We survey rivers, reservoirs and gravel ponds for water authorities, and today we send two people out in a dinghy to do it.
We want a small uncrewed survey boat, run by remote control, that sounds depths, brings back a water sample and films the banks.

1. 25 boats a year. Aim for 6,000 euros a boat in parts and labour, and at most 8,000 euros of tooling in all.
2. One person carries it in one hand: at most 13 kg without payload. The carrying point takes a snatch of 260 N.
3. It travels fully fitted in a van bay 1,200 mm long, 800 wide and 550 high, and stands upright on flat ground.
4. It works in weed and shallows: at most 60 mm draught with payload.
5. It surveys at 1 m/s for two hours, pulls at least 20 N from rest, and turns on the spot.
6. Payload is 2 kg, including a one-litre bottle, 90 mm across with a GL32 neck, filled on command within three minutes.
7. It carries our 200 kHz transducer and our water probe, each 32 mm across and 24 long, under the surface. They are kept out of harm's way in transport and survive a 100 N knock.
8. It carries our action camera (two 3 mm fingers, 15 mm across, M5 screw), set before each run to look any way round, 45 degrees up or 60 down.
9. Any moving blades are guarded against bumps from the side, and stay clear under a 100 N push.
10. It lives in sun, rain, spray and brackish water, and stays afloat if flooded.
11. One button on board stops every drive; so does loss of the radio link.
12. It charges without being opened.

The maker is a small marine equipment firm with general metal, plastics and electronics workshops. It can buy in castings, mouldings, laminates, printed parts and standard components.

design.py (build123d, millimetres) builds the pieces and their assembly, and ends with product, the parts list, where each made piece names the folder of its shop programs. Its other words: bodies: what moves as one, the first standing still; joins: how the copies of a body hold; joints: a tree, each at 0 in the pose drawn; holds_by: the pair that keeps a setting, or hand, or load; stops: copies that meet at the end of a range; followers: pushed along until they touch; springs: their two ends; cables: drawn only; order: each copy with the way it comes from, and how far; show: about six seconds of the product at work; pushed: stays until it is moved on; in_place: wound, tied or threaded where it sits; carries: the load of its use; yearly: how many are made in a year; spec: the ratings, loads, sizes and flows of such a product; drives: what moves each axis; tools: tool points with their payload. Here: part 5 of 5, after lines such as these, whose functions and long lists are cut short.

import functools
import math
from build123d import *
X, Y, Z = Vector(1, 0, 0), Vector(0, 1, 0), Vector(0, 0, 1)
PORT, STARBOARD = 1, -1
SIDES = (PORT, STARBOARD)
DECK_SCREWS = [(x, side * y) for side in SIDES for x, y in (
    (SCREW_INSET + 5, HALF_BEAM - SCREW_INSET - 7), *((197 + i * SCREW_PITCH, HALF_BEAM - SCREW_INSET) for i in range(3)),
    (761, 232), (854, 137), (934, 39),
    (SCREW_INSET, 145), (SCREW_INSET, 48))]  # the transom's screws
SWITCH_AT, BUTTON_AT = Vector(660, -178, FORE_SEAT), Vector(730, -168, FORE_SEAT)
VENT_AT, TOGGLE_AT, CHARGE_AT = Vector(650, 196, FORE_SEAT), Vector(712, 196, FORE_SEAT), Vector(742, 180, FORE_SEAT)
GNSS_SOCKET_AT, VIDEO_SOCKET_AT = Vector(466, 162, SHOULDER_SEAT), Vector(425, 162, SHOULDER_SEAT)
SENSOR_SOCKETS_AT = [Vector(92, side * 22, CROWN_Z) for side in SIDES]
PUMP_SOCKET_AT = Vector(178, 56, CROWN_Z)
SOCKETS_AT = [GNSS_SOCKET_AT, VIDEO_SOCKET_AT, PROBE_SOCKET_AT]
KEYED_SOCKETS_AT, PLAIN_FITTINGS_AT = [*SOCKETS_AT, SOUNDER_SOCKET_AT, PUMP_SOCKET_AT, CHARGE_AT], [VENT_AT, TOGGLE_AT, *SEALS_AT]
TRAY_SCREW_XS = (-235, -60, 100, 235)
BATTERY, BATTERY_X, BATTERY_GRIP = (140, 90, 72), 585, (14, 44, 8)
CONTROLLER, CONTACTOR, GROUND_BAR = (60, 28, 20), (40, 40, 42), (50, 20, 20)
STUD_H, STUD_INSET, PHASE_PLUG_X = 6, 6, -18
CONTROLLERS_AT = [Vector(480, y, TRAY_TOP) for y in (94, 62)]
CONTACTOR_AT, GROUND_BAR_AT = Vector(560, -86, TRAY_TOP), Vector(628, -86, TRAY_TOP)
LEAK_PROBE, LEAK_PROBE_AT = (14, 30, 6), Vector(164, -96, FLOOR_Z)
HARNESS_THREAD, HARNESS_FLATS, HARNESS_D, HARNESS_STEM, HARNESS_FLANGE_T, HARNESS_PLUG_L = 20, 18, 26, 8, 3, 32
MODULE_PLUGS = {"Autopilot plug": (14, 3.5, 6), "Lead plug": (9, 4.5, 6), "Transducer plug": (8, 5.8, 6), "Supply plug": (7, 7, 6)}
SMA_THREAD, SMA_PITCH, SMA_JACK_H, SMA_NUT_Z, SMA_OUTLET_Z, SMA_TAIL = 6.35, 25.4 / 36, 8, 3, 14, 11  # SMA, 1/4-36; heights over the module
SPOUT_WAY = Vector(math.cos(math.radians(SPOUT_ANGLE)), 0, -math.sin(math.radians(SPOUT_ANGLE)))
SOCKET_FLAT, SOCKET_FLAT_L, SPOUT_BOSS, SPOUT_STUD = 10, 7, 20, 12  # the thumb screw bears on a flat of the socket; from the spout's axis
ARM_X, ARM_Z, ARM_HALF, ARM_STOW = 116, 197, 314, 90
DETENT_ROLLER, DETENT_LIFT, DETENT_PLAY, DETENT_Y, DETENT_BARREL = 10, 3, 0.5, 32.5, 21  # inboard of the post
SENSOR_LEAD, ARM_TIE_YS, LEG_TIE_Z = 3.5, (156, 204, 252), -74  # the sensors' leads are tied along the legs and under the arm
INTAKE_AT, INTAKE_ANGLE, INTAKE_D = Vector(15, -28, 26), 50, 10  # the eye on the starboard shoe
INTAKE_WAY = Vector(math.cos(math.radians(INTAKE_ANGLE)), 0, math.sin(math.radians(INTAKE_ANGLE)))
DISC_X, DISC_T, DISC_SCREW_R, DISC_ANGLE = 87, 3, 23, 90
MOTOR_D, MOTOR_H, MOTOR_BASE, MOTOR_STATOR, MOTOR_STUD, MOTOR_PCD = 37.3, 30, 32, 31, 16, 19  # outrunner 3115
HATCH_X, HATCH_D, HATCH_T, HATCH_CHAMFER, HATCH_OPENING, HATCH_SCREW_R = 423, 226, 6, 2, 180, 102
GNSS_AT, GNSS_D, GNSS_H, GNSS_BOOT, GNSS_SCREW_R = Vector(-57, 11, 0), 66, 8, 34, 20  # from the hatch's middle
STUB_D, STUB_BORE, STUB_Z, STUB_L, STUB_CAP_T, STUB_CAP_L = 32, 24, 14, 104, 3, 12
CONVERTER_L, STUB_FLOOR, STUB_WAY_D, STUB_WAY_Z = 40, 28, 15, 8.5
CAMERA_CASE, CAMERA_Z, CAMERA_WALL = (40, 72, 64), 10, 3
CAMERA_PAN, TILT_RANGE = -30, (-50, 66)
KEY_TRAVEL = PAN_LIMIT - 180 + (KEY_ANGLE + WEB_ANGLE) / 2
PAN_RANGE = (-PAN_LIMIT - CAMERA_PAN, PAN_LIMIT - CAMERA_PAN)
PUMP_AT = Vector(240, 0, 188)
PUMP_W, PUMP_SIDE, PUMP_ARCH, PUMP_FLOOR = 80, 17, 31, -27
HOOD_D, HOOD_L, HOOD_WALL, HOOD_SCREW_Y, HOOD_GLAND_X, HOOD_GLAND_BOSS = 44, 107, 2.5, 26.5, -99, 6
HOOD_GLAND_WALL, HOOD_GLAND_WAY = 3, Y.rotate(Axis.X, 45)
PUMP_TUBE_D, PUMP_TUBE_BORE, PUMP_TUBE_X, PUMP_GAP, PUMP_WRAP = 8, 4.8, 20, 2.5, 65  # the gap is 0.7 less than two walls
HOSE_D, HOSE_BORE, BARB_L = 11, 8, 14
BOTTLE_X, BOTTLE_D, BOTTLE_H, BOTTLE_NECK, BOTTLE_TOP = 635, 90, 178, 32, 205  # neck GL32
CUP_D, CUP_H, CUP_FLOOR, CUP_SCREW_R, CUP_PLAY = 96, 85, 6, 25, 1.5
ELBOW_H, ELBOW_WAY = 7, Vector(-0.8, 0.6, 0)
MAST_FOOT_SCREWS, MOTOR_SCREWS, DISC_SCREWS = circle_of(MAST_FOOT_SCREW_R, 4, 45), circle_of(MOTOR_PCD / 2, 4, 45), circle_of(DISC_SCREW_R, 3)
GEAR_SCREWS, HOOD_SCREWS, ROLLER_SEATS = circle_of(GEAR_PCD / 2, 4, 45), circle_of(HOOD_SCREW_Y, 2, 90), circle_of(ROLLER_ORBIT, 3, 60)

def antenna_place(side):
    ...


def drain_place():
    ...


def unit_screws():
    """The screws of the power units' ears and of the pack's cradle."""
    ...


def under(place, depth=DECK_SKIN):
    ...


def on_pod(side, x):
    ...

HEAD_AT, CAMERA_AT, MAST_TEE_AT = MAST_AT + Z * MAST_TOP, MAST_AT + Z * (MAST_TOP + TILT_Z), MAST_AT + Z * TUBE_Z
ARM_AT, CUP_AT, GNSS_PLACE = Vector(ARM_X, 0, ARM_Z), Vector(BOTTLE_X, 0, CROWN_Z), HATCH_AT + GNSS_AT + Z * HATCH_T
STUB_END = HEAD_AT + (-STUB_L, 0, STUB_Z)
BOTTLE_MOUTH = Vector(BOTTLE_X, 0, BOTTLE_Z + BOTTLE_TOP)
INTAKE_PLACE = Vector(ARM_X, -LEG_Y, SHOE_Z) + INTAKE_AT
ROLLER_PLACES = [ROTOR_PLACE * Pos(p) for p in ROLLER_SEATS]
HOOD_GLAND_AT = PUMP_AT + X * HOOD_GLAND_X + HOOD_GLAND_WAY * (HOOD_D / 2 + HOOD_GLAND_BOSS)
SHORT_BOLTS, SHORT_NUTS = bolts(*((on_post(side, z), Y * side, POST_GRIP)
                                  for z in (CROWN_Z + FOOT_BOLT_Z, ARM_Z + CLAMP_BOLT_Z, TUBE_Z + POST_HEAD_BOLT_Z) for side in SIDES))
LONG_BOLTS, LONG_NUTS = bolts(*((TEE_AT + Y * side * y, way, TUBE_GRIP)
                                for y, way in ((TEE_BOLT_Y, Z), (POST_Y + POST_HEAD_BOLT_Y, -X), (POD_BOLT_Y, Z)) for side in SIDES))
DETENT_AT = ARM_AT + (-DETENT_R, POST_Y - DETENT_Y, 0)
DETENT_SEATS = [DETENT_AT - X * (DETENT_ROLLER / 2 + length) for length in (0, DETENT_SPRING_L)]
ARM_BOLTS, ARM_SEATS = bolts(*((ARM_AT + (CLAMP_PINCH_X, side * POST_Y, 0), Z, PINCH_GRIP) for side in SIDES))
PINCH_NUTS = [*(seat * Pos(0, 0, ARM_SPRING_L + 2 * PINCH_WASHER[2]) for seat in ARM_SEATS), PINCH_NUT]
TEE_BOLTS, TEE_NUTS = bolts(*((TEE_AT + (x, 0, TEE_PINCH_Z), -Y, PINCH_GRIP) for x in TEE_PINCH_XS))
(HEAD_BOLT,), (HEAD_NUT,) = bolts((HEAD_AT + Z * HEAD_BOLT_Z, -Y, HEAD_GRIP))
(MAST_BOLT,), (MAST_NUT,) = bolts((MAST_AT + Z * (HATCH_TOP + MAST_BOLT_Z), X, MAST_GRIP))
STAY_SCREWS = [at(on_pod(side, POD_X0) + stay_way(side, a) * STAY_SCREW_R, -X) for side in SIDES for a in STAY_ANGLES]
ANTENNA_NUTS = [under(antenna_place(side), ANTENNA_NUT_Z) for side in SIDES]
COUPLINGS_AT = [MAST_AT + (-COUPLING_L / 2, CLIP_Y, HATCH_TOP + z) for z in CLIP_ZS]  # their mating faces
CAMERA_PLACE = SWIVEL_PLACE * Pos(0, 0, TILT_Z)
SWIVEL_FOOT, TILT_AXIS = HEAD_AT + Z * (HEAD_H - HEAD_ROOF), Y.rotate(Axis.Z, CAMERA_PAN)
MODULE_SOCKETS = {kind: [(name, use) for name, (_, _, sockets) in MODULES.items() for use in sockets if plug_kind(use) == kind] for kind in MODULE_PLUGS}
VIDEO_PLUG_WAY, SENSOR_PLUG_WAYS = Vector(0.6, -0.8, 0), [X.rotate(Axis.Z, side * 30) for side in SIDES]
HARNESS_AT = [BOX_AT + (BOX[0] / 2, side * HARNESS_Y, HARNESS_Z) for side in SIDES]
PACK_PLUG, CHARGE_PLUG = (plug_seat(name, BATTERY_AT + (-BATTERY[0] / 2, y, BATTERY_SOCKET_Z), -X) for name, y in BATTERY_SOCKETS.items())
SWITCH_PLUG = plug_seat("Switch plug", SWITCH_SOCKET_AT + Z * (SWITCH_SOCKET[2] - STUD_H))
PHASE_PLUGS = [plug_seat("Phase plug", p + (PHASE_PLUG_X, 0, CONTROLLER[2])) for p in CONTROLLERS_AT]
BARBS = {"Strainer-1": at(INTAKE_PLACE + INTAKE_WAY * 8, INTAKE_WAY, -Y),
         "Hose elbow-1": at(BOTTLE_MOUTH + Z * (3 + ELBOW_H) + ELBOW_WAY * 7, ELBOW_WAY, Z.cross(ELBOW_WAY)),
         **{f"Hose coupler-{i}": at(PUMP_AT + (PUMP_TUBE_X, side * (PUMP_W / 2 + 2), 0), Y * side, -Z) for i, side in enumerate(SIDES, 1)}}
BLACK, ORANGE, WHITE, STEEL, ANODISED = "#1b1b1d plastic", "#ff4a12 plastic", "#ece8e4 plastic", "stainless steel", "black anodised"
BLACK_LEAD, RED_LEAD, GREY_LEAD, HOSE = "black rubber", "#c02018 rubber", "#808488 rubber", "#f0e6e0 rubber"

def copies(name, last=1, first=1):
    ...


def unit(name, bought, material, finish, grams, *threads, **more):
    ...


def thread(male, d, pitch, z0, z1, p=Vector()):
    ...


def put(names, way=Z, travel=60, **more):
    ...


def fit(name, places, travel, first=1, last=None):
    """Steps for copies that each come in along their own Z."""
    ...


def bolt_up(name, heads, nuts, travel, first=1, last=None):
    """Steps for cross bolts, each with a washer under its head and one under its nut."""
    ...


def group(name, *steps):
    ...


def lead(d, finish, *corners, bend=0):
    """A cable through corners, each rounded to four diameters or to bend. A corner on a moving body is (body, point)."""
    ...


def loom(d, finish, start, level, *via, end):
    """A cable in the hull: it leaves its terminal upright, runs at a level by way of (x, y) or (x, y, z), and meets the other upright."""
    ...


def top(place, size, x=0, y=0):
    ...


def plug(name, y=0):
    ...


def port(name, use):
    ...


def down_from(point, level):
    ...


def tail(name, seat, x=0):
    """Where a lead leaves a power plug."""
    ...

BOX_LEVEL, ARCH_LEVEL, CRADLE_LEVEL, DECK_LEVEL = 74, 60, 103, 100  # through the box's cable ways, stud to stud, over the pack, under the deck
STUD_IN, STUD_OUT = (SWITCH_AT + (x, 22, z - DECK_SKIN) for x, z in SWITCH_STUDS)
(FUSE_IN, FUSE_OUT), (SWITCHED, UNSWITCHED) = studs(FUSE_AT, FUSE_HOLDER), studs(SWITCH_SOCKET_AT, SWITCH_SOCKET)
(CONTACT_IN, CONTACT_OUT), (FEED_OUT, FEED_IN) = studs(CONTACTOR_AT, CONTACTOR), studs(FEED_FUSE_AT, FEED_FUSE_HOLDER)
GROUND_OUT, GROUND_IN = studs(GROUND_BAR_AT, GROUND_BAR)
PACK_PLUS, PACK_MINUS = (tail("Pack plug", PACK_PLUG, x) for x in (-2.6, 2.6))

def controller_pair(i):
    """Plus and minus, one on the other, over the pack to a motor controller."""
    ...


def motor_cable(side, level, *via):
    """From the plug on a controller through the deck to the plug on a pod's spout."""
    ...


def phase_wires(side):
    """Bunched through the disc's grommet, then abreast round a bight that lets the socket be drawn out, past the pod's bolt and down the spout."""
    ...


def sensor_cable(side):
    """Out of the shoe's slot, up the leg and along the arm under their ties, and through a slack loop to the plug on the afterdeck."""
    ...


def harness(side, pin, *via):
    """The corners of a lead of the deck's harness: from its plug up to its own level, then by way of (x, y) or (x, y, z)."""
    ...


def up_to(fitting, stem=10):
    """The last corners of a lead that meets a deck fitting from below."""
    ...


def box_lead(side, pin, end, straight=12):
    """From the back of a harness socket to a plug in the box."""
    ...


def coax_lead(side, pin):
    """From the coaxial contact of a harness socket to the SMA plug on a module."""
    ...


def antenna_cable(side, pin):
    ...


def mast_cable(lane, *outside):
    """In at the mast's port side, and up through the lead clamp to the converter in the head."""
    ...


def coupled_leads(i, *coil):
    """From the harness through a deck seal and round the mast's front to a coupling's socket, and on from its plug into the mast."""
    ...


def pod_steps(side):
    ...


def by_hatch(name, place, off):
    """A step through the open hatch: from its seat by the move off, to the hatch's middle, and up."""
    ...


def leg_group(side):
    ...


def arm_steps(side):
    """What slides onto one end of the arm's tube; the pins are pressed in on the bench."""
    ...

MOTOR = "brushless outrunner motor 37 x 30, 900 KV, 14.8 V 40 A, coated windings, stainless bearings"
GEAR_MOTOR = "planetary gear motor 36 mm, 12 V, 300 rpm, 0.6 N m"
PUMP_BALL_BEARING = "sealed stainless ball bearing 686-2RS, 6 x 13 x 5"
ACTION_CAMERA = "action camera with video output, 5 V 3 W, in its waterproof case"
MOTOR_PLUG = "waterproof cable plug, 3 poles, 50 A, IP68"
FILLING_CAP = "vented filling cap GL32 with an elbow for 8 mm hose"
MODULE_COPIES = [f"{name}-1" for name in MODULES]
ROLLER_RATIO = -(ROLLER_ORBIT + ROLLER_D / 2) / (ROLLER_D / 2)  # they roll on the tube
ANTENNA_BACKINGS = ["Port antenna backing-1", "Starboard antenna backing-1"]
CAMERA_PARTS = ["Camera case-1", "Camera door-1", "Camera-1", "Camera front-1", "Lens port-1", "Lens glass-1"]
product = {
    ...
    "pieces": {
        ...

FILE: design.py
        **unit("Sounder module", "single-beam echo sounder module, 200 kHz, 100 m, 12 V 1.5 W", "ABS", "#2a5a9a plastic", 35),
        **unit("Lead plug", "keyed signal cable plug, 1.25 pitch, 30 V 1 A", "PBT", WHITE, 0.3),
        **unit("Supply plug", "keyed supply cable plug, 2 poles, 3 pitch, 30 V 5 A", "PBT", "#b02020 plastic", 0.5),
        **unit("Autopilot plug", "keyed supply and data cable plug, 6 poles, 2 pitch, 30 V 3 A", "PBT", BLACK, 0.5),

        **unit("Transducer plug", "keyed cable plug, 2 poles, 3.96 pitch, 250 V 3 A", "PBT", "#2a5a9a plastic", 0.5),
        **unit("Coax plug", "angled SMA coaxial plug, 50 ohm, crimped on RG316", "brass", "brass", 4, thread(False, SMA_THREAD, SMA_PITCH, SMA_NUT_Z, SMA_JACK_H)),
        **unit("Transducer", "depth transducer 200 kHz, potted, 32 mm", "PVC", BLACK, 45),
        **unit("Water probe", "temperature and conductivity probe, potted, 32 mm, 5 V 0.3 W", "PVC", BLACK, 35),
        **unit("Video converter", "video converter, potted, 12 V 1 W", "PC", BLACK, 22),
        **unit("Camera case", ACTION_CAMERA, "PC", "clear", 52), **unit("Camera door", ACTION_CAMERA, "PC", BLACK, 18),
        **unit("Camera", ACTION_CAMERA, "PC", "#2c2c30 plastic", 82),
        **unit("Camera front", ACTION_CAMERA, "PC", "#c8c8cc paint", 2), **unit("Lens port", ACTION_CAMERA, "PC", BLACK, 6),
        **unit("Lens glass", ACTION_CAMERA, "glass", "#5a5a66 paint", 4),
        **unit("Tilt knob", "long camera thumb screw M5 x 20", "PA6", BLACK, 9, thread(True, 5, 0.8, 0, -20)),
        **unit("Spout knob", "lobed thumb screw M5 x 12, head 22", "PA6", ORANGE, 5, thread(True, 5, 0.8, 0, -SPOUT_STUD)),
        **unit("Mast knob", "lobed knob nut M5, head 22", "PA6", BLACK, 6, thread(False, 5, 0.8, 0, 14)),
        **unit("Grip", "foam rubber grip for a 25 mm tube, 37 x 164", "rubber EPDM", "#ff4a12 rubber", 28),
        **unit("Motor socket", "waterproof cable socket with insulating body, 3 poles, 50 A, IP68", "PA6-GF30", BLACK, 26, thread(True, 20, 1.5, 4, 14)),
        **unit("Motor plug", MOTOR_PLUG, "PA6", BLACK, 26, thread(False, 20, 1.5, 0, 10)), **unit("Motor plug nut", MOTOR_PLUG, "aluminium", "aluminium", 5),
        **unit("Motor stator", MOTOR, "aluminium 7075", ANODISED, 14, *(thread(False, 3, 0.5, 0, 4, p) for p in MOTOR_SCREWS)),
        **unit("Motor windings", MOTOR, "copper on silicon steel", "copper", 47), **unit("Motor bearing", MOTOR, "stainless steel", STEEL, 1.5),
        **unit("Motor bell", MOTOR, "aluminium and steel", "grey anodised", 50, thread(True, 5, 0.8, MOTOR_H, MOTOR_H + MOTOR_STUD)),
        **unit("Port propeller", "propeller 10 x 4.5, right-hand", "PA6-GF30", "#55504e plastic", 14),
        **unit("Starboard propeller", "propeller 10 x 4.5, left-hand", "PA6-GF30", "#55504e plastic", 14),
        **unit("Pump gearbox", GEAR_MOTOR, "steel and zinc", "steel", 152, *(thread(False, 3, 0.5, 0, -7, p) for p in GEAR_SCREWS)),
        **unit("Pump motor", GEAR_MOTOR, "zinc steel", "grey zinc steel", 215), **unit("Pump shaft", GEAR_MOTOR, "steel C45", "steel", 11),
        **unit("Pump bearing inner", PUMP_BALL_BEARING, "stainless steel", STEEL, 1),
        **unit("Pump bearing outer", PUMP_BALL_BEARING, "stainless steel", STEEL, 1.7),
        **unit("Pump tube", "silicone pump tube 4.8 x 1.6", "silicone", HOSE, 4, tube=PUMP_TUBE_D),
        **unit("Hose coupler", "reducing hose coupler 4.8 to 8", "PP", WHITE, 1),
        **unit("Strainer", "bulkhead strainer M10 x 1 with tail for 8 mm hose", "stainless steel 316", STEEL, 13, thread(True, INTAKE_D, 1, -11, 6)),
        **unit("Bottle", "narrow-mouth sample bottle, 1 litre, 90 across, GL32", "HDPE", WHITE, 75, thread(True, BOTTLE_NECK, 4, BOTTLE_TOP - 16, BOTTLE_TOP)),
        **unit("Bottle cap", FILLING_CAP, "PP", WHITE, 9, thread(False, BOTTLE_NECK, 4, -16, 0)),
        **unit("Hose elbow", FILLING_CAP, "PP", WHITE, 3),
    },
    "bodies": {
        "hull": ["Hull-1"],
        "port propeller": ["Motor bell-1", "Propeller adapter-1", "Port propeller-1", "Propeller nut-1"],
        "starboard propeller": ["Motor bell-2", "Propeller adapter-2", "Starboard propeller-1", "Propeller nut-2"],
        "pump rotor": ["Pump shaft-1", "Pump rotor-1", "Rotor set screw-1", "Pump bearing inner-1", *copies("Roller pin", 3)],
        **{f"roller {i}": [f"Pump roller-{i}"] for i in (1, 2, 3)},
        "arm": ["Arm tube-1", "Port shoe-1", "Starboard shoe-1", "Water probe-1", "Transducer-1", "Strainer-1", "Strainer nut-1", "Hose end-1", "Hose tie-1",
                *copies("Leg bolt", 4), *copies("Leg nut", 4), *copies("Leg washer", 8), *copies("Arm pin", 4), *copies("Arm tie", 2 * len(ARM_TIE_YS)),
                *(copy for name in ("Stop collar", "Leg tie", "Knuckle", "Arm plug", "Leg") for copy in copies(name, 2))],
        "detent": ["Detent roller-1"],
        "pan key": ["Pan key-1"],
        "swivel": ["Camera swivel-1", "Swivel insert-1", "Swivel washer-1", "Swivel screw-1", "Tilt knob-1", "Tilt nut-1"],
        "camera": CAMERA_PARTS,
    },
    "joins": [
        *([copy, "Hull-1", "glue"] for copy in ("Rim-1", "Stern foam-1", "Bow foam-1", "Leak probe-1", "Drain socket-1",
                                                *copies("Frame", 2), *copies("Side foam", 2), *copies("Bearer", 2))),
        *([copy, "Deck-1", "glue"] for copy in ("Pump backing-1", "Cup backing-1", "Hatch ring-1", *copies("Foot backing", 2), *ANTENNA_BACKINGS)),
        ["Gasket-1", "Rim-1", "glue"], ["Video converter-1", "Camera head-1", "glue"], ["Tilt nut-1", "Camera swivel-1", "glue"],
        ["Water probe-1", "Port shoe-1", "glue"], ["Transducer-1", "Starboard shoe-1", "glue"], ["Pump bearing inner-1", "Pump rotor-1", "glue"],
        # Screwed down on a sealant that doesn't set, as are the deck's glands and sockets, so that no hole leaks
        *([copy, "Deck-1", "glue"] for copy in ("Pump base-1", "Cup-1", *copies("Foot", 2))),
        ["Mast foot-1", "Hatch-1", "glue"], ["Satellite antenna-1", "Hatch-1", "glue"], ["Pump hood-1", "Pump base-1", "glue"],
        *([copy, "Electronics box-1", "glue"] for copy in MODULE_COPIES),  # on adhesive pads that peel off
        *([f"Propeller adapter-{i}", f"Motor bell-{i}", "glue"] for i in (1, 2)),  # screwed on with thread locker, as the motors reverse
        # The inserts are knurled and melted in
        *([copy, "Rim-1", "press"] for copy in copies("Rim insert", len(DECK_SCREWS))), ["Swivel insert-1", "Camera swivel-1", "press"],
        ["Spout insert-1", "Port pod-1", "press"], ["Spout insert-2", "Starboard pod-1", "press"],
        *([copy, "Port pod-1", "press"] for copy in copies("Stay insert", 3)), *([copy, "Starboard pod-1", "press"] for copy in copies("Stay insert", 6, 4)),
        *([copy, "Pump hood-1", "press"] for copy in copies("Hood insert", 2)), *([copy, "Pump cover-1", "press"] for copy in copies("Cover insert", 4)),
        *([f"{kind}-{i}", f"{name}-1", "press"] for kind in MODULE_PLUGS for i, (name, _) in enumerate(MODULE_SOCKETS[kind], 1)),  # they latch
        *([copy, f"Motor socket-{1 + i // 3}", "press"] for i, copy in enumerate(copies("Phase pin", 6))),  # they latch
        *([f"Phase plug-{i}", f"Motor controller-{i}", "press"] for i in (1, 2)), ["Switch plug-1", "Switch socket-1", "press"],
        ["Pack plug-1", "Battery-1", "press"], ["Charge plug-1", "Battery-1", "press"], *([copy, "Pump body-1", "press"] for copy in copies("Pump dowel", 2)),
        *([copy, "Tray-1", "press"] for copy in copies("Unit nut", len(unit_screws()))), *([copy, "Pump rotor-1", "press"] for copy in copies("Roller pin", 3)),
        *([copy, "Pump tube-1", "press"] for copy in copies("Hose coupler", 2)), ["Grip-1", "Handle-1", "press"],
        *([f"Disc grommet-{i}", f"Motor disc-{i}", "press"] for i in (1, 2)), *([f"Wire seal-{i}", f"Motor socket-{i}", "press"] for i in (1, 2)),
        *([f"Arm pin-{i}", piece, "press"] for i, hub in enumerate(("Stop collar-1", "Knuckle-1", "Stop collar-2", "Knuckle-2"), 1) for piece in (hub, "Arm tube-1")),
        *([copy, "Mast foot-1", "snap"] for copy in copies("Coupling socket", 2)),
        ["Switch knob-1", "Main switch-1", "press"],  # on the splined spindle that it is sold with
        ["Battery loop-1", "Battery-1", "glue"],  # bonded under the pack's sleeve by its maker
        ["Battery strap-1", "Battery cradle-1", "tie"],  # a hook-and-loop strap, which shuts the pack in
        *([copy, "Arm tube-1", "tie"] for copy in copies("Arm tie", 2 * len(ARM_TIE_YS))), *([f"Leg tie-{i}", f"Leg-{i}", "tie"] for i in (1, 2)),
        *([f"Hose end-{i}", barb, "press"] for i, barb in enumerate(BARBS, 1)), *([f"Hose tie-{i}", f"Hose end-{i}", "tie"] for i in range(1, len(BARBS) + 1)),
        ["Centre tee-1", "Handle-1", "clamp"], ["Mast tee-1", "Handle-1", "clamp"], ["Mast tee-1", "Mast-1", "clamp"], ["Bottle-1", "Cup-1", "rests"],
    ],
    "joints": [
        {"name": "port propeller", "type": "hinge", "on": "hull", "moves": "port propeller", "at": list(on_pod(PORT, DISC_X)), "axis": [1, 0, 0]},
        {"name": "starboard propeller", "type": "hinge", "on": "hull", "moves": "starboard propeller",
         "at": list(on_pod(STARBOARD, DISC_X)), "axis": [1, 0, 0]},
        {"name": "pump", "type": "hinge", "on": "hull", "moves": "pump rotor", "at": list(PUMP_AT), "axis": [1, 0, 0]},
        *({"name": f"roller {i}", "type": "hinge", "on": "pump rotor", "moves": f"roller {i}", "at": list(place.position + X * PUMP_TUBE_X), "axis": [1, 0, 0]}
          for i, place in enumerate(ROLLER_PLACES, 1)),
        {"name": "arm", "type": "hinge", "on": "hull", "moves": "arm", "at": list(ARM_AT), "axis": [0, 1, 0],
         "range": [0, ARM_STOW], "holds_by": ["Cross clamp-1", "Arm tube-1"]},
        {"name": "detent", "type": "slide", "on": "hull", "moves": "detent", "at": list(DETENT_AT), "axis": [-1, 0, 0], "range": [0, DETENT_LIFT]},
        {"name": "pan", "type": "hinge", "on": "hull", "moves": "swivel", "at": list(SWIVEL_FOOT), "axis": [0, 0, 1],
         "range": list(PAN_RANGE), "holds_by": ["Friction washer-1", "Camera swivel-1"]},
        {"name": "pan key", "type": "hinge", "on": "hull", "moves": "pan key", "at": list(SWIVEL_FOOT), "axis": [0, 0, 1], "range": [-KEY_TRAVEL, KEY_TRAVEL]},
        {"name": "tilt", "type": "hinge", "on": "swivel", "moves": "camera", "at": list(CAMERA_AT), "axis": list(TILT_AXIS),
         "range": list(TILT_RANGE), "holds_by": ["Camera case-1", "Camera swivel-1"]},
    ],
    "stops": [*({"joint": "arm", "at": angle, "between": ["Stop collar-2", "Cross clamp-1"]} for angle in (0, ARM_STOW)),
              *({"joint": "pan key", "at": side * KEY_TRAVEL, "between": ["Pan key-1", "Camera head-1"]} for side in SIDES)],
    "followers": [{"joint": "pan key", "between": ["Pan key-1", "Camera swivel-1"], "pushed": True},
                  {"joint": "detent", "between": ["Detent roller-1", "Stop collar-1"], "toward": -1}],
    "springs": [{"copy": "Detent spring-1", "from": ["detent", list(DETENT_SEATS[0])], "to": ["hull", list(DETENT_SEATS[1])]}],
    "drives": [
        {"joint": "port propeller", "by": ["Motor stator-1", "Motor bell-1"], "rated": 0.2, "peak": 0.4, "speed": 9000 * 6},
        {"joint": "starboard propeller", "by": ["Motor stator-2", "Motor bell-2"], "rated": 0.2, "peak": 0.4, "speed": 9000 * 6},
        {"joint": "pump", "by": ["Pump gearbox-1", "Pump shaft-1"], "rated": 0.6, "peak": 0.7, "speed": 300 * 6},
    ],
    "tools": [{"on": "Cup-1", "at": list(CUP_AT + Z * CUP_H), "payload_kg": 2}],
    "carries": [{"on": ["Cup-1"], "newtons": 20}],
    # Rails
    #   14.8 V, 60 A: battery > pack plug > fuse > switch plug > main switch > contactor > both motor controllers (40 A each) > phase plugs >
    #   plugs on the pods' spouts > motors; return by the ground bar. Plus and minus run side by side, ahead of the hatch and away from the compass.
    #   14.8 V, 5 A: from the switched stud through the feed fuse beside it to the control board, so that position reports outlive a stop.
    #   This lead ends in an XT30 and the pump's beside it in a JST VH, so the two can't be swapped.
    #   12 V, 1 A, from the board, with a resettable fuse on each branch: stop button and the coils of contactor and pump relay; radio;
    #   sounder module; and each of the two mast leads to the video converter, which takes 9 to 15 V and gives the camera 5 V.
    #   5 V, 1 A, from the board: supervisor, leak probe, autopilot and through it the receiver. Satellite antenna and water probe have fused
    #   branches of their own, and only their signals reach the autopilot.
    #   A resistor in each of these four wet branches holds a short under what its converter gives, so drives and radio go on while the fuse trips.
    #   Charging: the capped socket, coded unlike the signal sockets, feeds the pack's fused charge socket.
    # Pump motor: the board's H-bridge behind the pump relay, limited to 2.9 A and pulsed to 12 V. No brakes, no encoders.
    # Motor controllers: one pulse lead each from the autopilot, limited to 9,000 rpm, where each gives 12 N and draws 16 A from the pack.
    # Antennas: 50 ohm coaxial cable all the way, from the TNC socket through the harness plug's coaxial contact to an SMA plug on the module.
    # Transducer: every plug that passes the sounder's pulses is rated 250 V; the pair on deck is coded unlike the 30 V signal sockets.
    # Every other lead of the deck ends in one of the two harness plugs on the box. The cores of a sheathed cable are drawn as one
    # Stop: the deck button is in series with the coils of contactor and pump relay, and so cuts the supply of all three drives.
    # The supervisor also drops both when the autopilot's enable pulses cease (radio stop or loss of link).
    "cables": [
        lead(5, RED_LEAD, PACK_PLUS, (FUSE_IN.X, PACK_PLUS.Y, PACK_PLUS.Z), down_from(FUSE_IN, PACK_PLUS.Z), FUSE_IN),
        lead(5, BLACK_LEAD, PACK_MINUS, (FUSE_IN.X - 5.2, PACK_MINUS.Y, PACK_MINUS.Z), (FUSE_IN.X - 5.2, -79, 68), (CONTACT_IN.X, -76, 68),
             (CONTACT_OUT.X + 10, -76, 68), down_from(GROUND_IN, ARCH_LEVEL), GROUND_IN),
        loom(5, RED_LEAD, FUSE_OUT, ARCH_LEVEL, end=UNSWITCHED), loom(5, RED_LEAD, SWITCHED, ARCH_LEVEL, end=FEED_IN),
        *(lead(5, RED_LEAD, start, down_from(start, level), (540, -122, level), (end.X, -122, end.Z), end)
          for start, level, end in zip((tail("Switch plug", SWITCH_PLUG, x) for x in (2.6, -2.6)), (STUD_IN.Z, STUD_IN.Z - 5.2), (STUD_IN, STUD_OUT))),
        loom(5, RED_LEAD, SWITCHED, ARCH_LEVEL, (484, -106), (516, -98, 80), end=CONTACT_IN),
        *controller_pair(0), *controller_pair(1),
        motor_cable(PORT, 80, (380, 141)), motor_cable(STARBOARD, 90, (370, 128), (128, 128), (128, -80)), *phase_wires(PORT), *phase_wires(STARBOARD),
        lead(4, RED_LEAD, CHARGE_AT - Z * 10, down_from(CHARGE_AT, 84), (680, 132, 94), (484, 132, 94),
             tail("Charge plug", CHARGE_PLUG) - X * 23, tail("Charge plug", CHARGE_PLUG)),
        loom(2.5, RED_LEAD, FEED_OUT, BOX_LEVEL, (236, -94), (216, -62), end=plug("supply", -2.5)),
        loom(2.5, BLACK_LEAD, GROUND_IN, 52, (600, -114), (440, -114), (FEED_OUT.X - 8, -97, BOX_LEVEL), (234, -97, BOX_LEVEL), (213, -63, BOX_LEVEL),
             end=plug("supply", 2.5)),
        loom(3, GREY_LEAD, top(CONTACTOR_AT, CONTACTOR, 0, -12) - Z * STUD_H, 70, (530, -128, 62), (330, -128, 62), (252, -96, BOX_LEVEL + 4),
             (226, -52, BOX_LEVEL + 4), end=plug("coil")),
        loom(3, GREY_LEAD, top(LEAK_PROBE_AT, LEAK_PROBE), BOX_LEVEL + 4, (220, -92), (214, -40), end=plug("leak")),
        *(loom(3, GREY_LEAD, top(place, CONTROLLER, 24, 7), ARCH_LEVEL, (478, 116 + 4 * i), (330, 116 + 4 * i), (236 + 6 * i, 96, BOX_LEVEL + 4),
               (216 + 6 * i, 62, BOX_LEVEL + 4), end=port("Autopilot", f"{name} throttle"))
          for i, (place, name) in enumerate(zip(CONTROLLERS_AT, ("port", "starboard")))),
        loom(4, GREY_LEAD, plug("autopilot"), BOX_LEVEL, end=port("Autopilot", "board")),
        loom(3, GREY_LEAD, port("Receiver", "autopilot"), BOX_LEVEL + 4, end=port("Autopilot", "receiver")),
        loom(3, GREY_LEAD, port("Radio", "autopilot"), BOX_LEVEL + 4, end=port("Autopilot", "radio")),
        loom(3, GREY_LEAD, port("Sounder module", "autopilot"), BOX_LEVEL - 4, end=port("Autopilot", "sounder")),
        loom(3, GREY_LEAD, plug("sensors", -2), BOX_LEVEL - 3, end=port("Sounder module", "supply")),
        loom(3, GREY_LEAD, plug("sensors", 2), BOX_LEVEL, end=port("Radio", "supply")),
        *(box_lead(PORT, pin, end) for pin, end in enumerate((port("Autopilot", "satellite"), port("Autopilot", "probe"), port("Autopilot", "mode"),
                                                              port("Radio", "video"), plug("pump")), 1)),
        *(box_lead(STARBOARD, pin, end) for pin, end in enumerate((port("Sounder module", "transducer"), plug("camera", 2), plug("camera", -2)))),
        box_lead(STARBOARD, 3, plug("stop"), 42), box_lead(PORT, None, plug("outboard")), coax_lead(PORT, 0), coax_lead(STARBOARD, 4),
        antenna_cable(PORT, 0), antenna_cable(STARBOARD, 4),
        lead(3, GREY_LEAD, *harness(PORT, 3, (430, 152), (530, 152), (620, 152, 76), (690, 160, 76), down_from(TOGGLE_AT, 76), TOGGLE_AT - Z * 20)),
        lead(3, GREY_LEAD, *harness(STARBOARD, 3, (430, -140), (530, -140), (620, -140, 68), (700, -140, 68), down_from(BUTTON_AT, 68), BUTTON_AT - Z * 30)),
        lead(4, GREY_LEAD, *harness(PORT, 1, *up_to(GNSS_SOCKET_AT))), lead(4, GREY_LEAD, *harness(PORT, 4, *up_to(VIDEO_SOCKET_AT))),
        *(lead(SENSOR_LEAD, GREY_LEAD, *harness(side, pin, (300, side * 56), *up_to(socket))) for side, pin, socket in zip(SIDES, (2, 0), SENSOR_SOCKETS_AT)),
        sensor_cable(PORT), sensor_cable(STARBOARD),
        lead(4, GREY_LEAD, *harness(PORT, 5, *up_to(PUMP_SOCKET_AT))),
        lead(4, BLACK_LEAD, PUMP_SOCKET_AT + Z * 43, PUMP_SOCKET_AT + Z * 86, HOOD_GLAND_AT + HOOD_GLAND_WAY * 44, PUMP_AT + (HOOD_GLAND_X, 0, 0)),
        lead(6, BLACK_LEAD, GNSS_PLACE + Z * (GNSS_H + GNSS_BOOT), down_from(GNSS_PLACE, 224), (445, -36, 240), (510, -26, 252), (500, 85, 256),
             down_from(GNSS_SOCKET_AT, 236), GNSS_SOCKET_AT + Z * 51, bend=40),
        *coupled_leads(0, (425, -88, 165), (462, -50, 192), (506, -28, 180), COUPLINGS_AT[0] + X * 88),
        *coupled_leads(1, (452, -80, 182), (430, -42, 222), (470, -38, 230), (508, -2, 222), COUPLINGS_AT[1] + X * 62),
        mast_cable(-1, VIDEO_SOCKET_AT + Z * 14 + VIDEO_PLUG_WAY * 24, VIDEO_SOCKET_AT + Z * 14 + VIDEO_PLUG_WAY * 36,
                   (514, 24, 198), (492, -42, 203), (430, -42, 200), (412, 8, 210), (430, 44, 220)),
        # The camera's lead has a bight behind the case, which pays out for half a turn either way.
        lead(4, BLACK_LEAD, HEAD_AT + (-STUB_FLOOR - CONVERTER_L, 0, STUB_Z), STUB_END - X * 50, STUB_END + (-50, 0, 58), STUB_END + (2, 0, 58),
             *(HEAD_AT + p for p in ((-48, 10, 37), (-44, 62, 30), (-46, 60, 92))),
             *(("camera", (CAMERA_PLACE * Pos(-CAMERA_CASE[0] / 2 - aft, -14, CAMERA_Z + 34)).position) for aft in (24, 0)), bend=24),
        # Silicone hose of 8 bore: strainer to pump, with slack to stow the arm, and pump to bottle.
        lead(HOSE_D, HOSE, ("arm", INTAKE_PLACE + INTAKE_WAY * (8 + BARB_L)), ("arm", INTAKE_PLACE + INTAKE_WAY * 45),
             (212, -358, 109), (258, -344, 157), (260, -232, 182),
             PUMP_AT + (PUMP_TUBE_X, -125, 0), PUMP_AT + (PUMP_TUBE_X, -PUMP_W / 2 - 2 - BARB_L, 0), bend=120),
        lead(HOSE_D, HOSE, PUMP_AT + (PUMP_TUBE_X, PUMP_W / 2 + 2 + BARB_L, 0), PUMP_AT + (PUMP_TUBE_X, 104, 0), (360, 76, 198), (500, 58, 236), (548, 42, 282),
             BOTTLE_MOUTH + Z * (3 + ELBOW_H) + ELBOW_WAY * 50, BOTTLE_MOUTH + Z * (3 + ELBOW_H) + ELBOW_WAY * (7 + BARB_L), bend=44),
    ],
    # Service: the satellite and video plugs are drawn, and the two couplings parted and unclipped. With the mast tee slackened, hatch and mast
    # then lift 6, slide forward off the handle and come free of the boat. Both fuses and all the plugs are in reach.
    # With its two plugs drawn and its strap open, the pack is pulled aft by its loop and lifts out; it can also be charged in place.
    # The plugs above deck have screw terminals: a lead goes through its seal, gland or grommet bare, and gets its plug afterwards.
    # To open the box, the pack, charge, switch, phase and harness plugs are drawn, and the deck lifts off with all that stands on it.
    # The pump's tube is changed by drawing the two shoulder screws and lifting the track, which they set again to the same gap.
    "order": [
        {"put": ["Hull-1"]}, *fit("Drain socket", [drain_place()], 20), *fit("Drain nut", [under(drain_place())], 15), *fit("Drain plug", [drain_place()], 20),
        put(copies("Frame", 2), Z, 100), put(copies("Side foam", 2), Z, 100), put("Stern foam-1", Z, 100), put("Bow foam-1", Z, 100),
        put(copies("Bearer", 2), Z, 100), put("Leak probe-1", Z, 100),
        group("rim", {"put": ["Rim-1"]}, put(copies("Rim insert", len(DECK_SCREWS)), Z, 15)), put("@rim"), put("Gasket-1"),
        put(copies("Deck spacer", len(DECK_SCREWS)), Z, 15),
        group("tray", {"put": ["Tray-1"]}, put(copies("Unit nut", len(unit_screws())), -Z, 15), put(copies("Buffer", 4)), put(copies("Buffer nut", 4), -Z, 15),
              put([*copies("Motor controller", 2), "Contactor-1", "Ground bar-1", "Fuse-1", "Feed fuse-1", "Switch socket-1", "Battery cradle-1"]),
              put(copies("Unit screw", len(unit_screws())), Z, 80),
              put("Electronics box-1"), put(copies("Box screw", 4)), put("Control board-1"), put(copies("Board screw", 4)),
              put(copies("Harness socket", 2), X, 20), put(copies("Harness nut", 2), -X, 15),
              put(MODULE_COPIES), put(copies("Coax plug", 2), Z, 20), *(put(copies(kind, len(sockets)), Z, 20) for kind, sockets in MODULE_SOCKETS.items()),
              put("Box lid-1"), put(copies("Lid screw", 4), Z, 20)),
        put("@tray", Z, 120), put(copies("Tray screw", 2 * len(TRAY_SCREW_XS)), Z, 100),
        group("deck", {"put": ["Deck-1"]}, put([*copies("Foot backing", 2), "Pump backing-1", "Cup backing-1", "Hatch ring-1", *ANTENNA_BACKINGS], -Z),
              put([*copies("Motor gland", 2), *copies("Deck seal", 2), *copies("Panel socket", len(SOCKETS_AT)),
                   "Sounder socket-1", "Pump socket-1", "Charge socket-1", "Vent-1", "Mode switch-1", "Stop button-1"]),
              *fit("Antenna socket", [antenna_place(side) for side in SIDES], 30), *fit("Antenna nut", ANTENNA_NUTS, 40),
              put([*copies("Fitting nut", len(PLAIN_FITTINGS_AT)), *copies("Panel nut", len(KEYED_SOCKETS_AT)), *copies("Motor gland nut", 2), "Button nut-1"], -Z),
              put("Main switch-1", -Z), put("Switch bezel-1"), put("Switch knob-1")),
        put("@deck", Z, 80), put(copies("Deck screw", len(DECK_SCREWS)), Z, 20),
        *(by_hatch(f"Harness plug-{i}", p + X * HARNESS_PLUG_L / 2, X * 20) for i, p in enumerate(HARNESS_AT, 1)),
        *(by_hatch(f"Phase plug-{i}", seat.position, Z * 25) for i, seat in enumerate(PHASE_PLUGS, 1)), by_hatch("Switch plug-1", SWITCH_PLUG.position, Z * 40),
        {"put": ["Battery-1", "Battery loop-1"], "path": [[HATCH_X + 10 - BATTERY_X, 0, 0], [0, 0, 140]]}, {"put": ["Battery strap-1"], "in_place": "threaded"},
        by_hatch("Charge plug-1", CHARGE_PLUG.position, -X * 20), by_hatch("Pack plug-1", PACK_PLUG.position, -X * 20),
        group("hatch", {"put": ["Hatch-1"]}, put("Hatch seal-1", -Z, 15), put(["Satellite antenna-1", "Satellite antenna boot-1"]),
              put(copies("Satellite screw", 3), -Z, 20),
              put("Mast foot-1"), put(copies("Mast foot bolt", 4)), put(copies("Mast foot nut", 4), -Z, 15)),
        put("@hatch"), put(copies("Hatch washer", 6), Z, 15), put(copies("Hatch screw", 6), Z, 25), put("Cup-1"), put(copies("Cup screw", 3), Z, 100),
        group("rotor", {"put": ["Pump rotor-1"]},
              *(put(f"Pump roller-{i}", (place.position - PUMP_AT).normalized(), 20) for i, place in enumerate(ROLLER_PLACES, 1)),
              put(copies("Roller pin", 3), X, 35), put(["Pump bearing outer-1", "Pump bearing inner-1"], X, 20)),
        group("hood", {"put": ["Pump hood-1"]}, put(copies("Hood insert", 2), X, 15),
              {"put": ["Hood nut-1"], "path": [list(-HOOD_GLAND_WAY * HOOD_D / 2), [120, 0, 0]]}, put("Small gland-1", HOOD_GLAND_WAY, 20)),
        group("cover", {"put": ["Pump cover-1"]}, put(copies("Cover insert", 4), -X, 15)),

        group("pump drive", {"put": ["Pump base-1"]}, put(["Pump gearbox-1", "Pump motor-1", "Pump shaft-1"], -X),
              put("@hood", -X, 110), put(copies("Upright screw", 6), X, 25),
              put("@rotor", X, 25), put("Rotor set screw-1", Z, 25)),
        put("@pump drive"), put(copies("Pump base screw", 4)),
        {"put": ["Pump body-1"], "path": [[44, 0, 0], [0, 0, 70]]}, put(copies("Pump dowel", 2), -X),
        {"put": ["Pump tube-1"], "in_place": "threaded"}, put("Pump track-1"),
        {"put": ["@cover"], "path": [[14, 0, 0], [0, 0, 70]]}, put([*copies("Pump head screw", 2), *copies("Track screw", 2)], -X),
        put("Hose coupler-1", Y, 20), put("Hose coupler-2", -Y, 20),
        put(copies("Foot", 2)), put(copies("Foot screw", 6)), put(copies("Post", 2)), *bolt_up("Post", SHORT_BOLTS, SHORT_NUTS, 40, 1, 2),
        leg_group(PORT), leg_group(STARBOARD), group("arm", {"put": ["Arm tube-1"]}, *arm_steps(PORT), *arm_steps(STARBOARD)),
        put("@arm", Z, 280), *bolt_up("Post", SHORT_BOLTS, SHORT_NUTS, 45, 3, 4),
        put("Detent roller-1", -X, 50), put("Detent spring-1", -X, 40), put("Detent screw-1", -X, 20),
        *fit("Arm pinch bolt", ARM_BOLTS, 50),
        *({"put": names, "path": [[0, 0, -drop], [30, 0, 0]]}
          for names, drop in ((copies("Arm washer", 2), 23), (copies("Arm spring", 2), 22), (copies("Arm washer", 4, 3), 11))),
        *fit("Pinch nut", PINCH_NUTS, 10, 1, 2),
        group("cross tube", {"put": ["Cross tube-1"]}, put("Centre tee-1", Y, 180), put("Port pod-1", Y, 80), put("Starboard pod-1", -Y, 80),
              *bolt_up("Cross tube", LONG_BOLTS, LONG_NUTS, 50), *fit("Stay insert", STAY_SCREWS, 20), put("Spout insert-1", Y, 20), put("Spout insert-2", -Y, 20)),
        put("@cross tube"), *bolt_up("Post", SHORT_BOLTS, SHORT_NUTS, 40, 5, 6),
        put("Handle-1", X, 80), put("Grip-1", X, 240), put("Mast tee-1", X, 80), put("Mast-1", Z, 160), put("Mast grommet-1", Y, 20),
        *bolt_up("Mast", [MAST_BOLT], [MAST_NUT], 55), *bolt_up("Tee", TEE_BOLTS, TEE_NUTS, 35),
        put(copies("Pinch washer", 2), -Y, 15), put(["Pinch bolt-1", "Mast pinch bolt-1"], -Y, 35),
        put(copies("Pinch washer", 4, 3), Y, 20), put(["Pinch nut-3", "Mast knob-1"], Y, 20),
        group("swivel", {"put": ["Camera swivel-1"]}, put("Swivel insert-1", -Z, 15), put("Tilt nut-1", TILT_AXIS, 15)),
        group("head", {"put": ["Camera head-1"]}, put("Video converter-1", -X, 90), put("Stub cap-1", -X, 20),
              put("Stub screw-1", -Z, 15), put("Small gland-2", -X, 20),
              put("Friction washer-1"), put("Pan key-1"), put("@swivel"), {"put": ["Swivel washer-1"], "path": [[0, 0, -30], [7, 0, 0], [0, 0, -50]]},
              put("Swivel screw-1", -Z, 70), put("Lead clamp-1", X, 30), put(copies("Lead clamp screw", 2), X, 30)),
        # The converter's three leads are drawn down the mast and out of its grommet as the head goes on.
        put("@head"), *bolt_up("Head", [HEAD_BOLT], [HEAD_NUT], 55), put(CAMERA_PARTS), put("Tilt knob-1", -TILT_AXIS, 30),
        put(copies("Coupling socket", 2), Y, 20), put(copies("Coupling plug", 2), -X, 15), put("Pump plug-1", Z, 20),
        *pod_steps(PORT), *pod_steps(STARBOARD),
        {"put": [*copies("Arm tie", 2 * len(ARM_TIE_YS)), *copies("Leg tie", 2)], "in_place": "tied"},
        *({"put": [copy], "path": [[0, 0, 9], [-45, 0, 0]]} for copy in ("Sensor plug-1", "Sounder plug-1")),
        *(put([f"Motor plug-{i}", f"Motor plug nut-{i}"], SPOUT_WAY, 15) for i in (1, 2)),
        put(["Satellite plug-1", "Satellite plug nut-1"]), put(["Video plug-1", "Socket cap-1"]), *fit("Antenna", [antenna_place(side) for side in SIDES], 20),
        group("bottle", {"put": ["Bottle-1"]}, put(["Bottle cap-1", "Hose elbow-1"])), put("@bottle", Z, 100),
        *fit("Hose end", list(BARBS.values()), 20), {"put": copies("Hose tie", len(BARBS)), "in_place": "tied"},
    ],
    "show": [
        {"move": {"arm": 80}, "seconds": 1},
        {"move": {"arm": 0, "port propeller": 1440, "starboard propeller": -1440}, "seconds": 1.5, "steady": True},
        {"move": {"port propeller": 3600, "starboard propeller": -2160, "pan": 100, "tilt": 20}, "seconds": 1.5, "steady": True},
        {"move": {"port propeller": 4320, "starboard propeller": -2880, "pan": 0, "tilt": 0,
                  "pump": -1080, **{f"roller {i}": -1080 * ROLLER_RATIO for i in (1, 2, 3)}}, "seconds": 2, "steady": True},
    ],
    "spec": {"grams": 10000, "size": [965, 640, 483], "volts": 14.8, "watts": 90, "run_hours": 2,
             # A snatch on the handle, a knock that drives the lowered arm against its stops, and a hand on the camera
             "loads": [{"on": "Handle-1", "newtons": 260, "way": [0, 0, 1]}, {"on": "Port shoe-1", "newtons": 100, "way": [1, 0, 0]},
                       {"joint": "pan", "newton_metres": 3}],
             "flows": [{"of": "water", "bar": 0.5, "bore": 3.5,
                        **{end: list(PUMP_AT + (PUMP_TUBE_X, side * (PUMP_W / 2 + BARB_L), 0)) for end, side in (("in", STARBOARD), ("out", PORT))}}]},
}
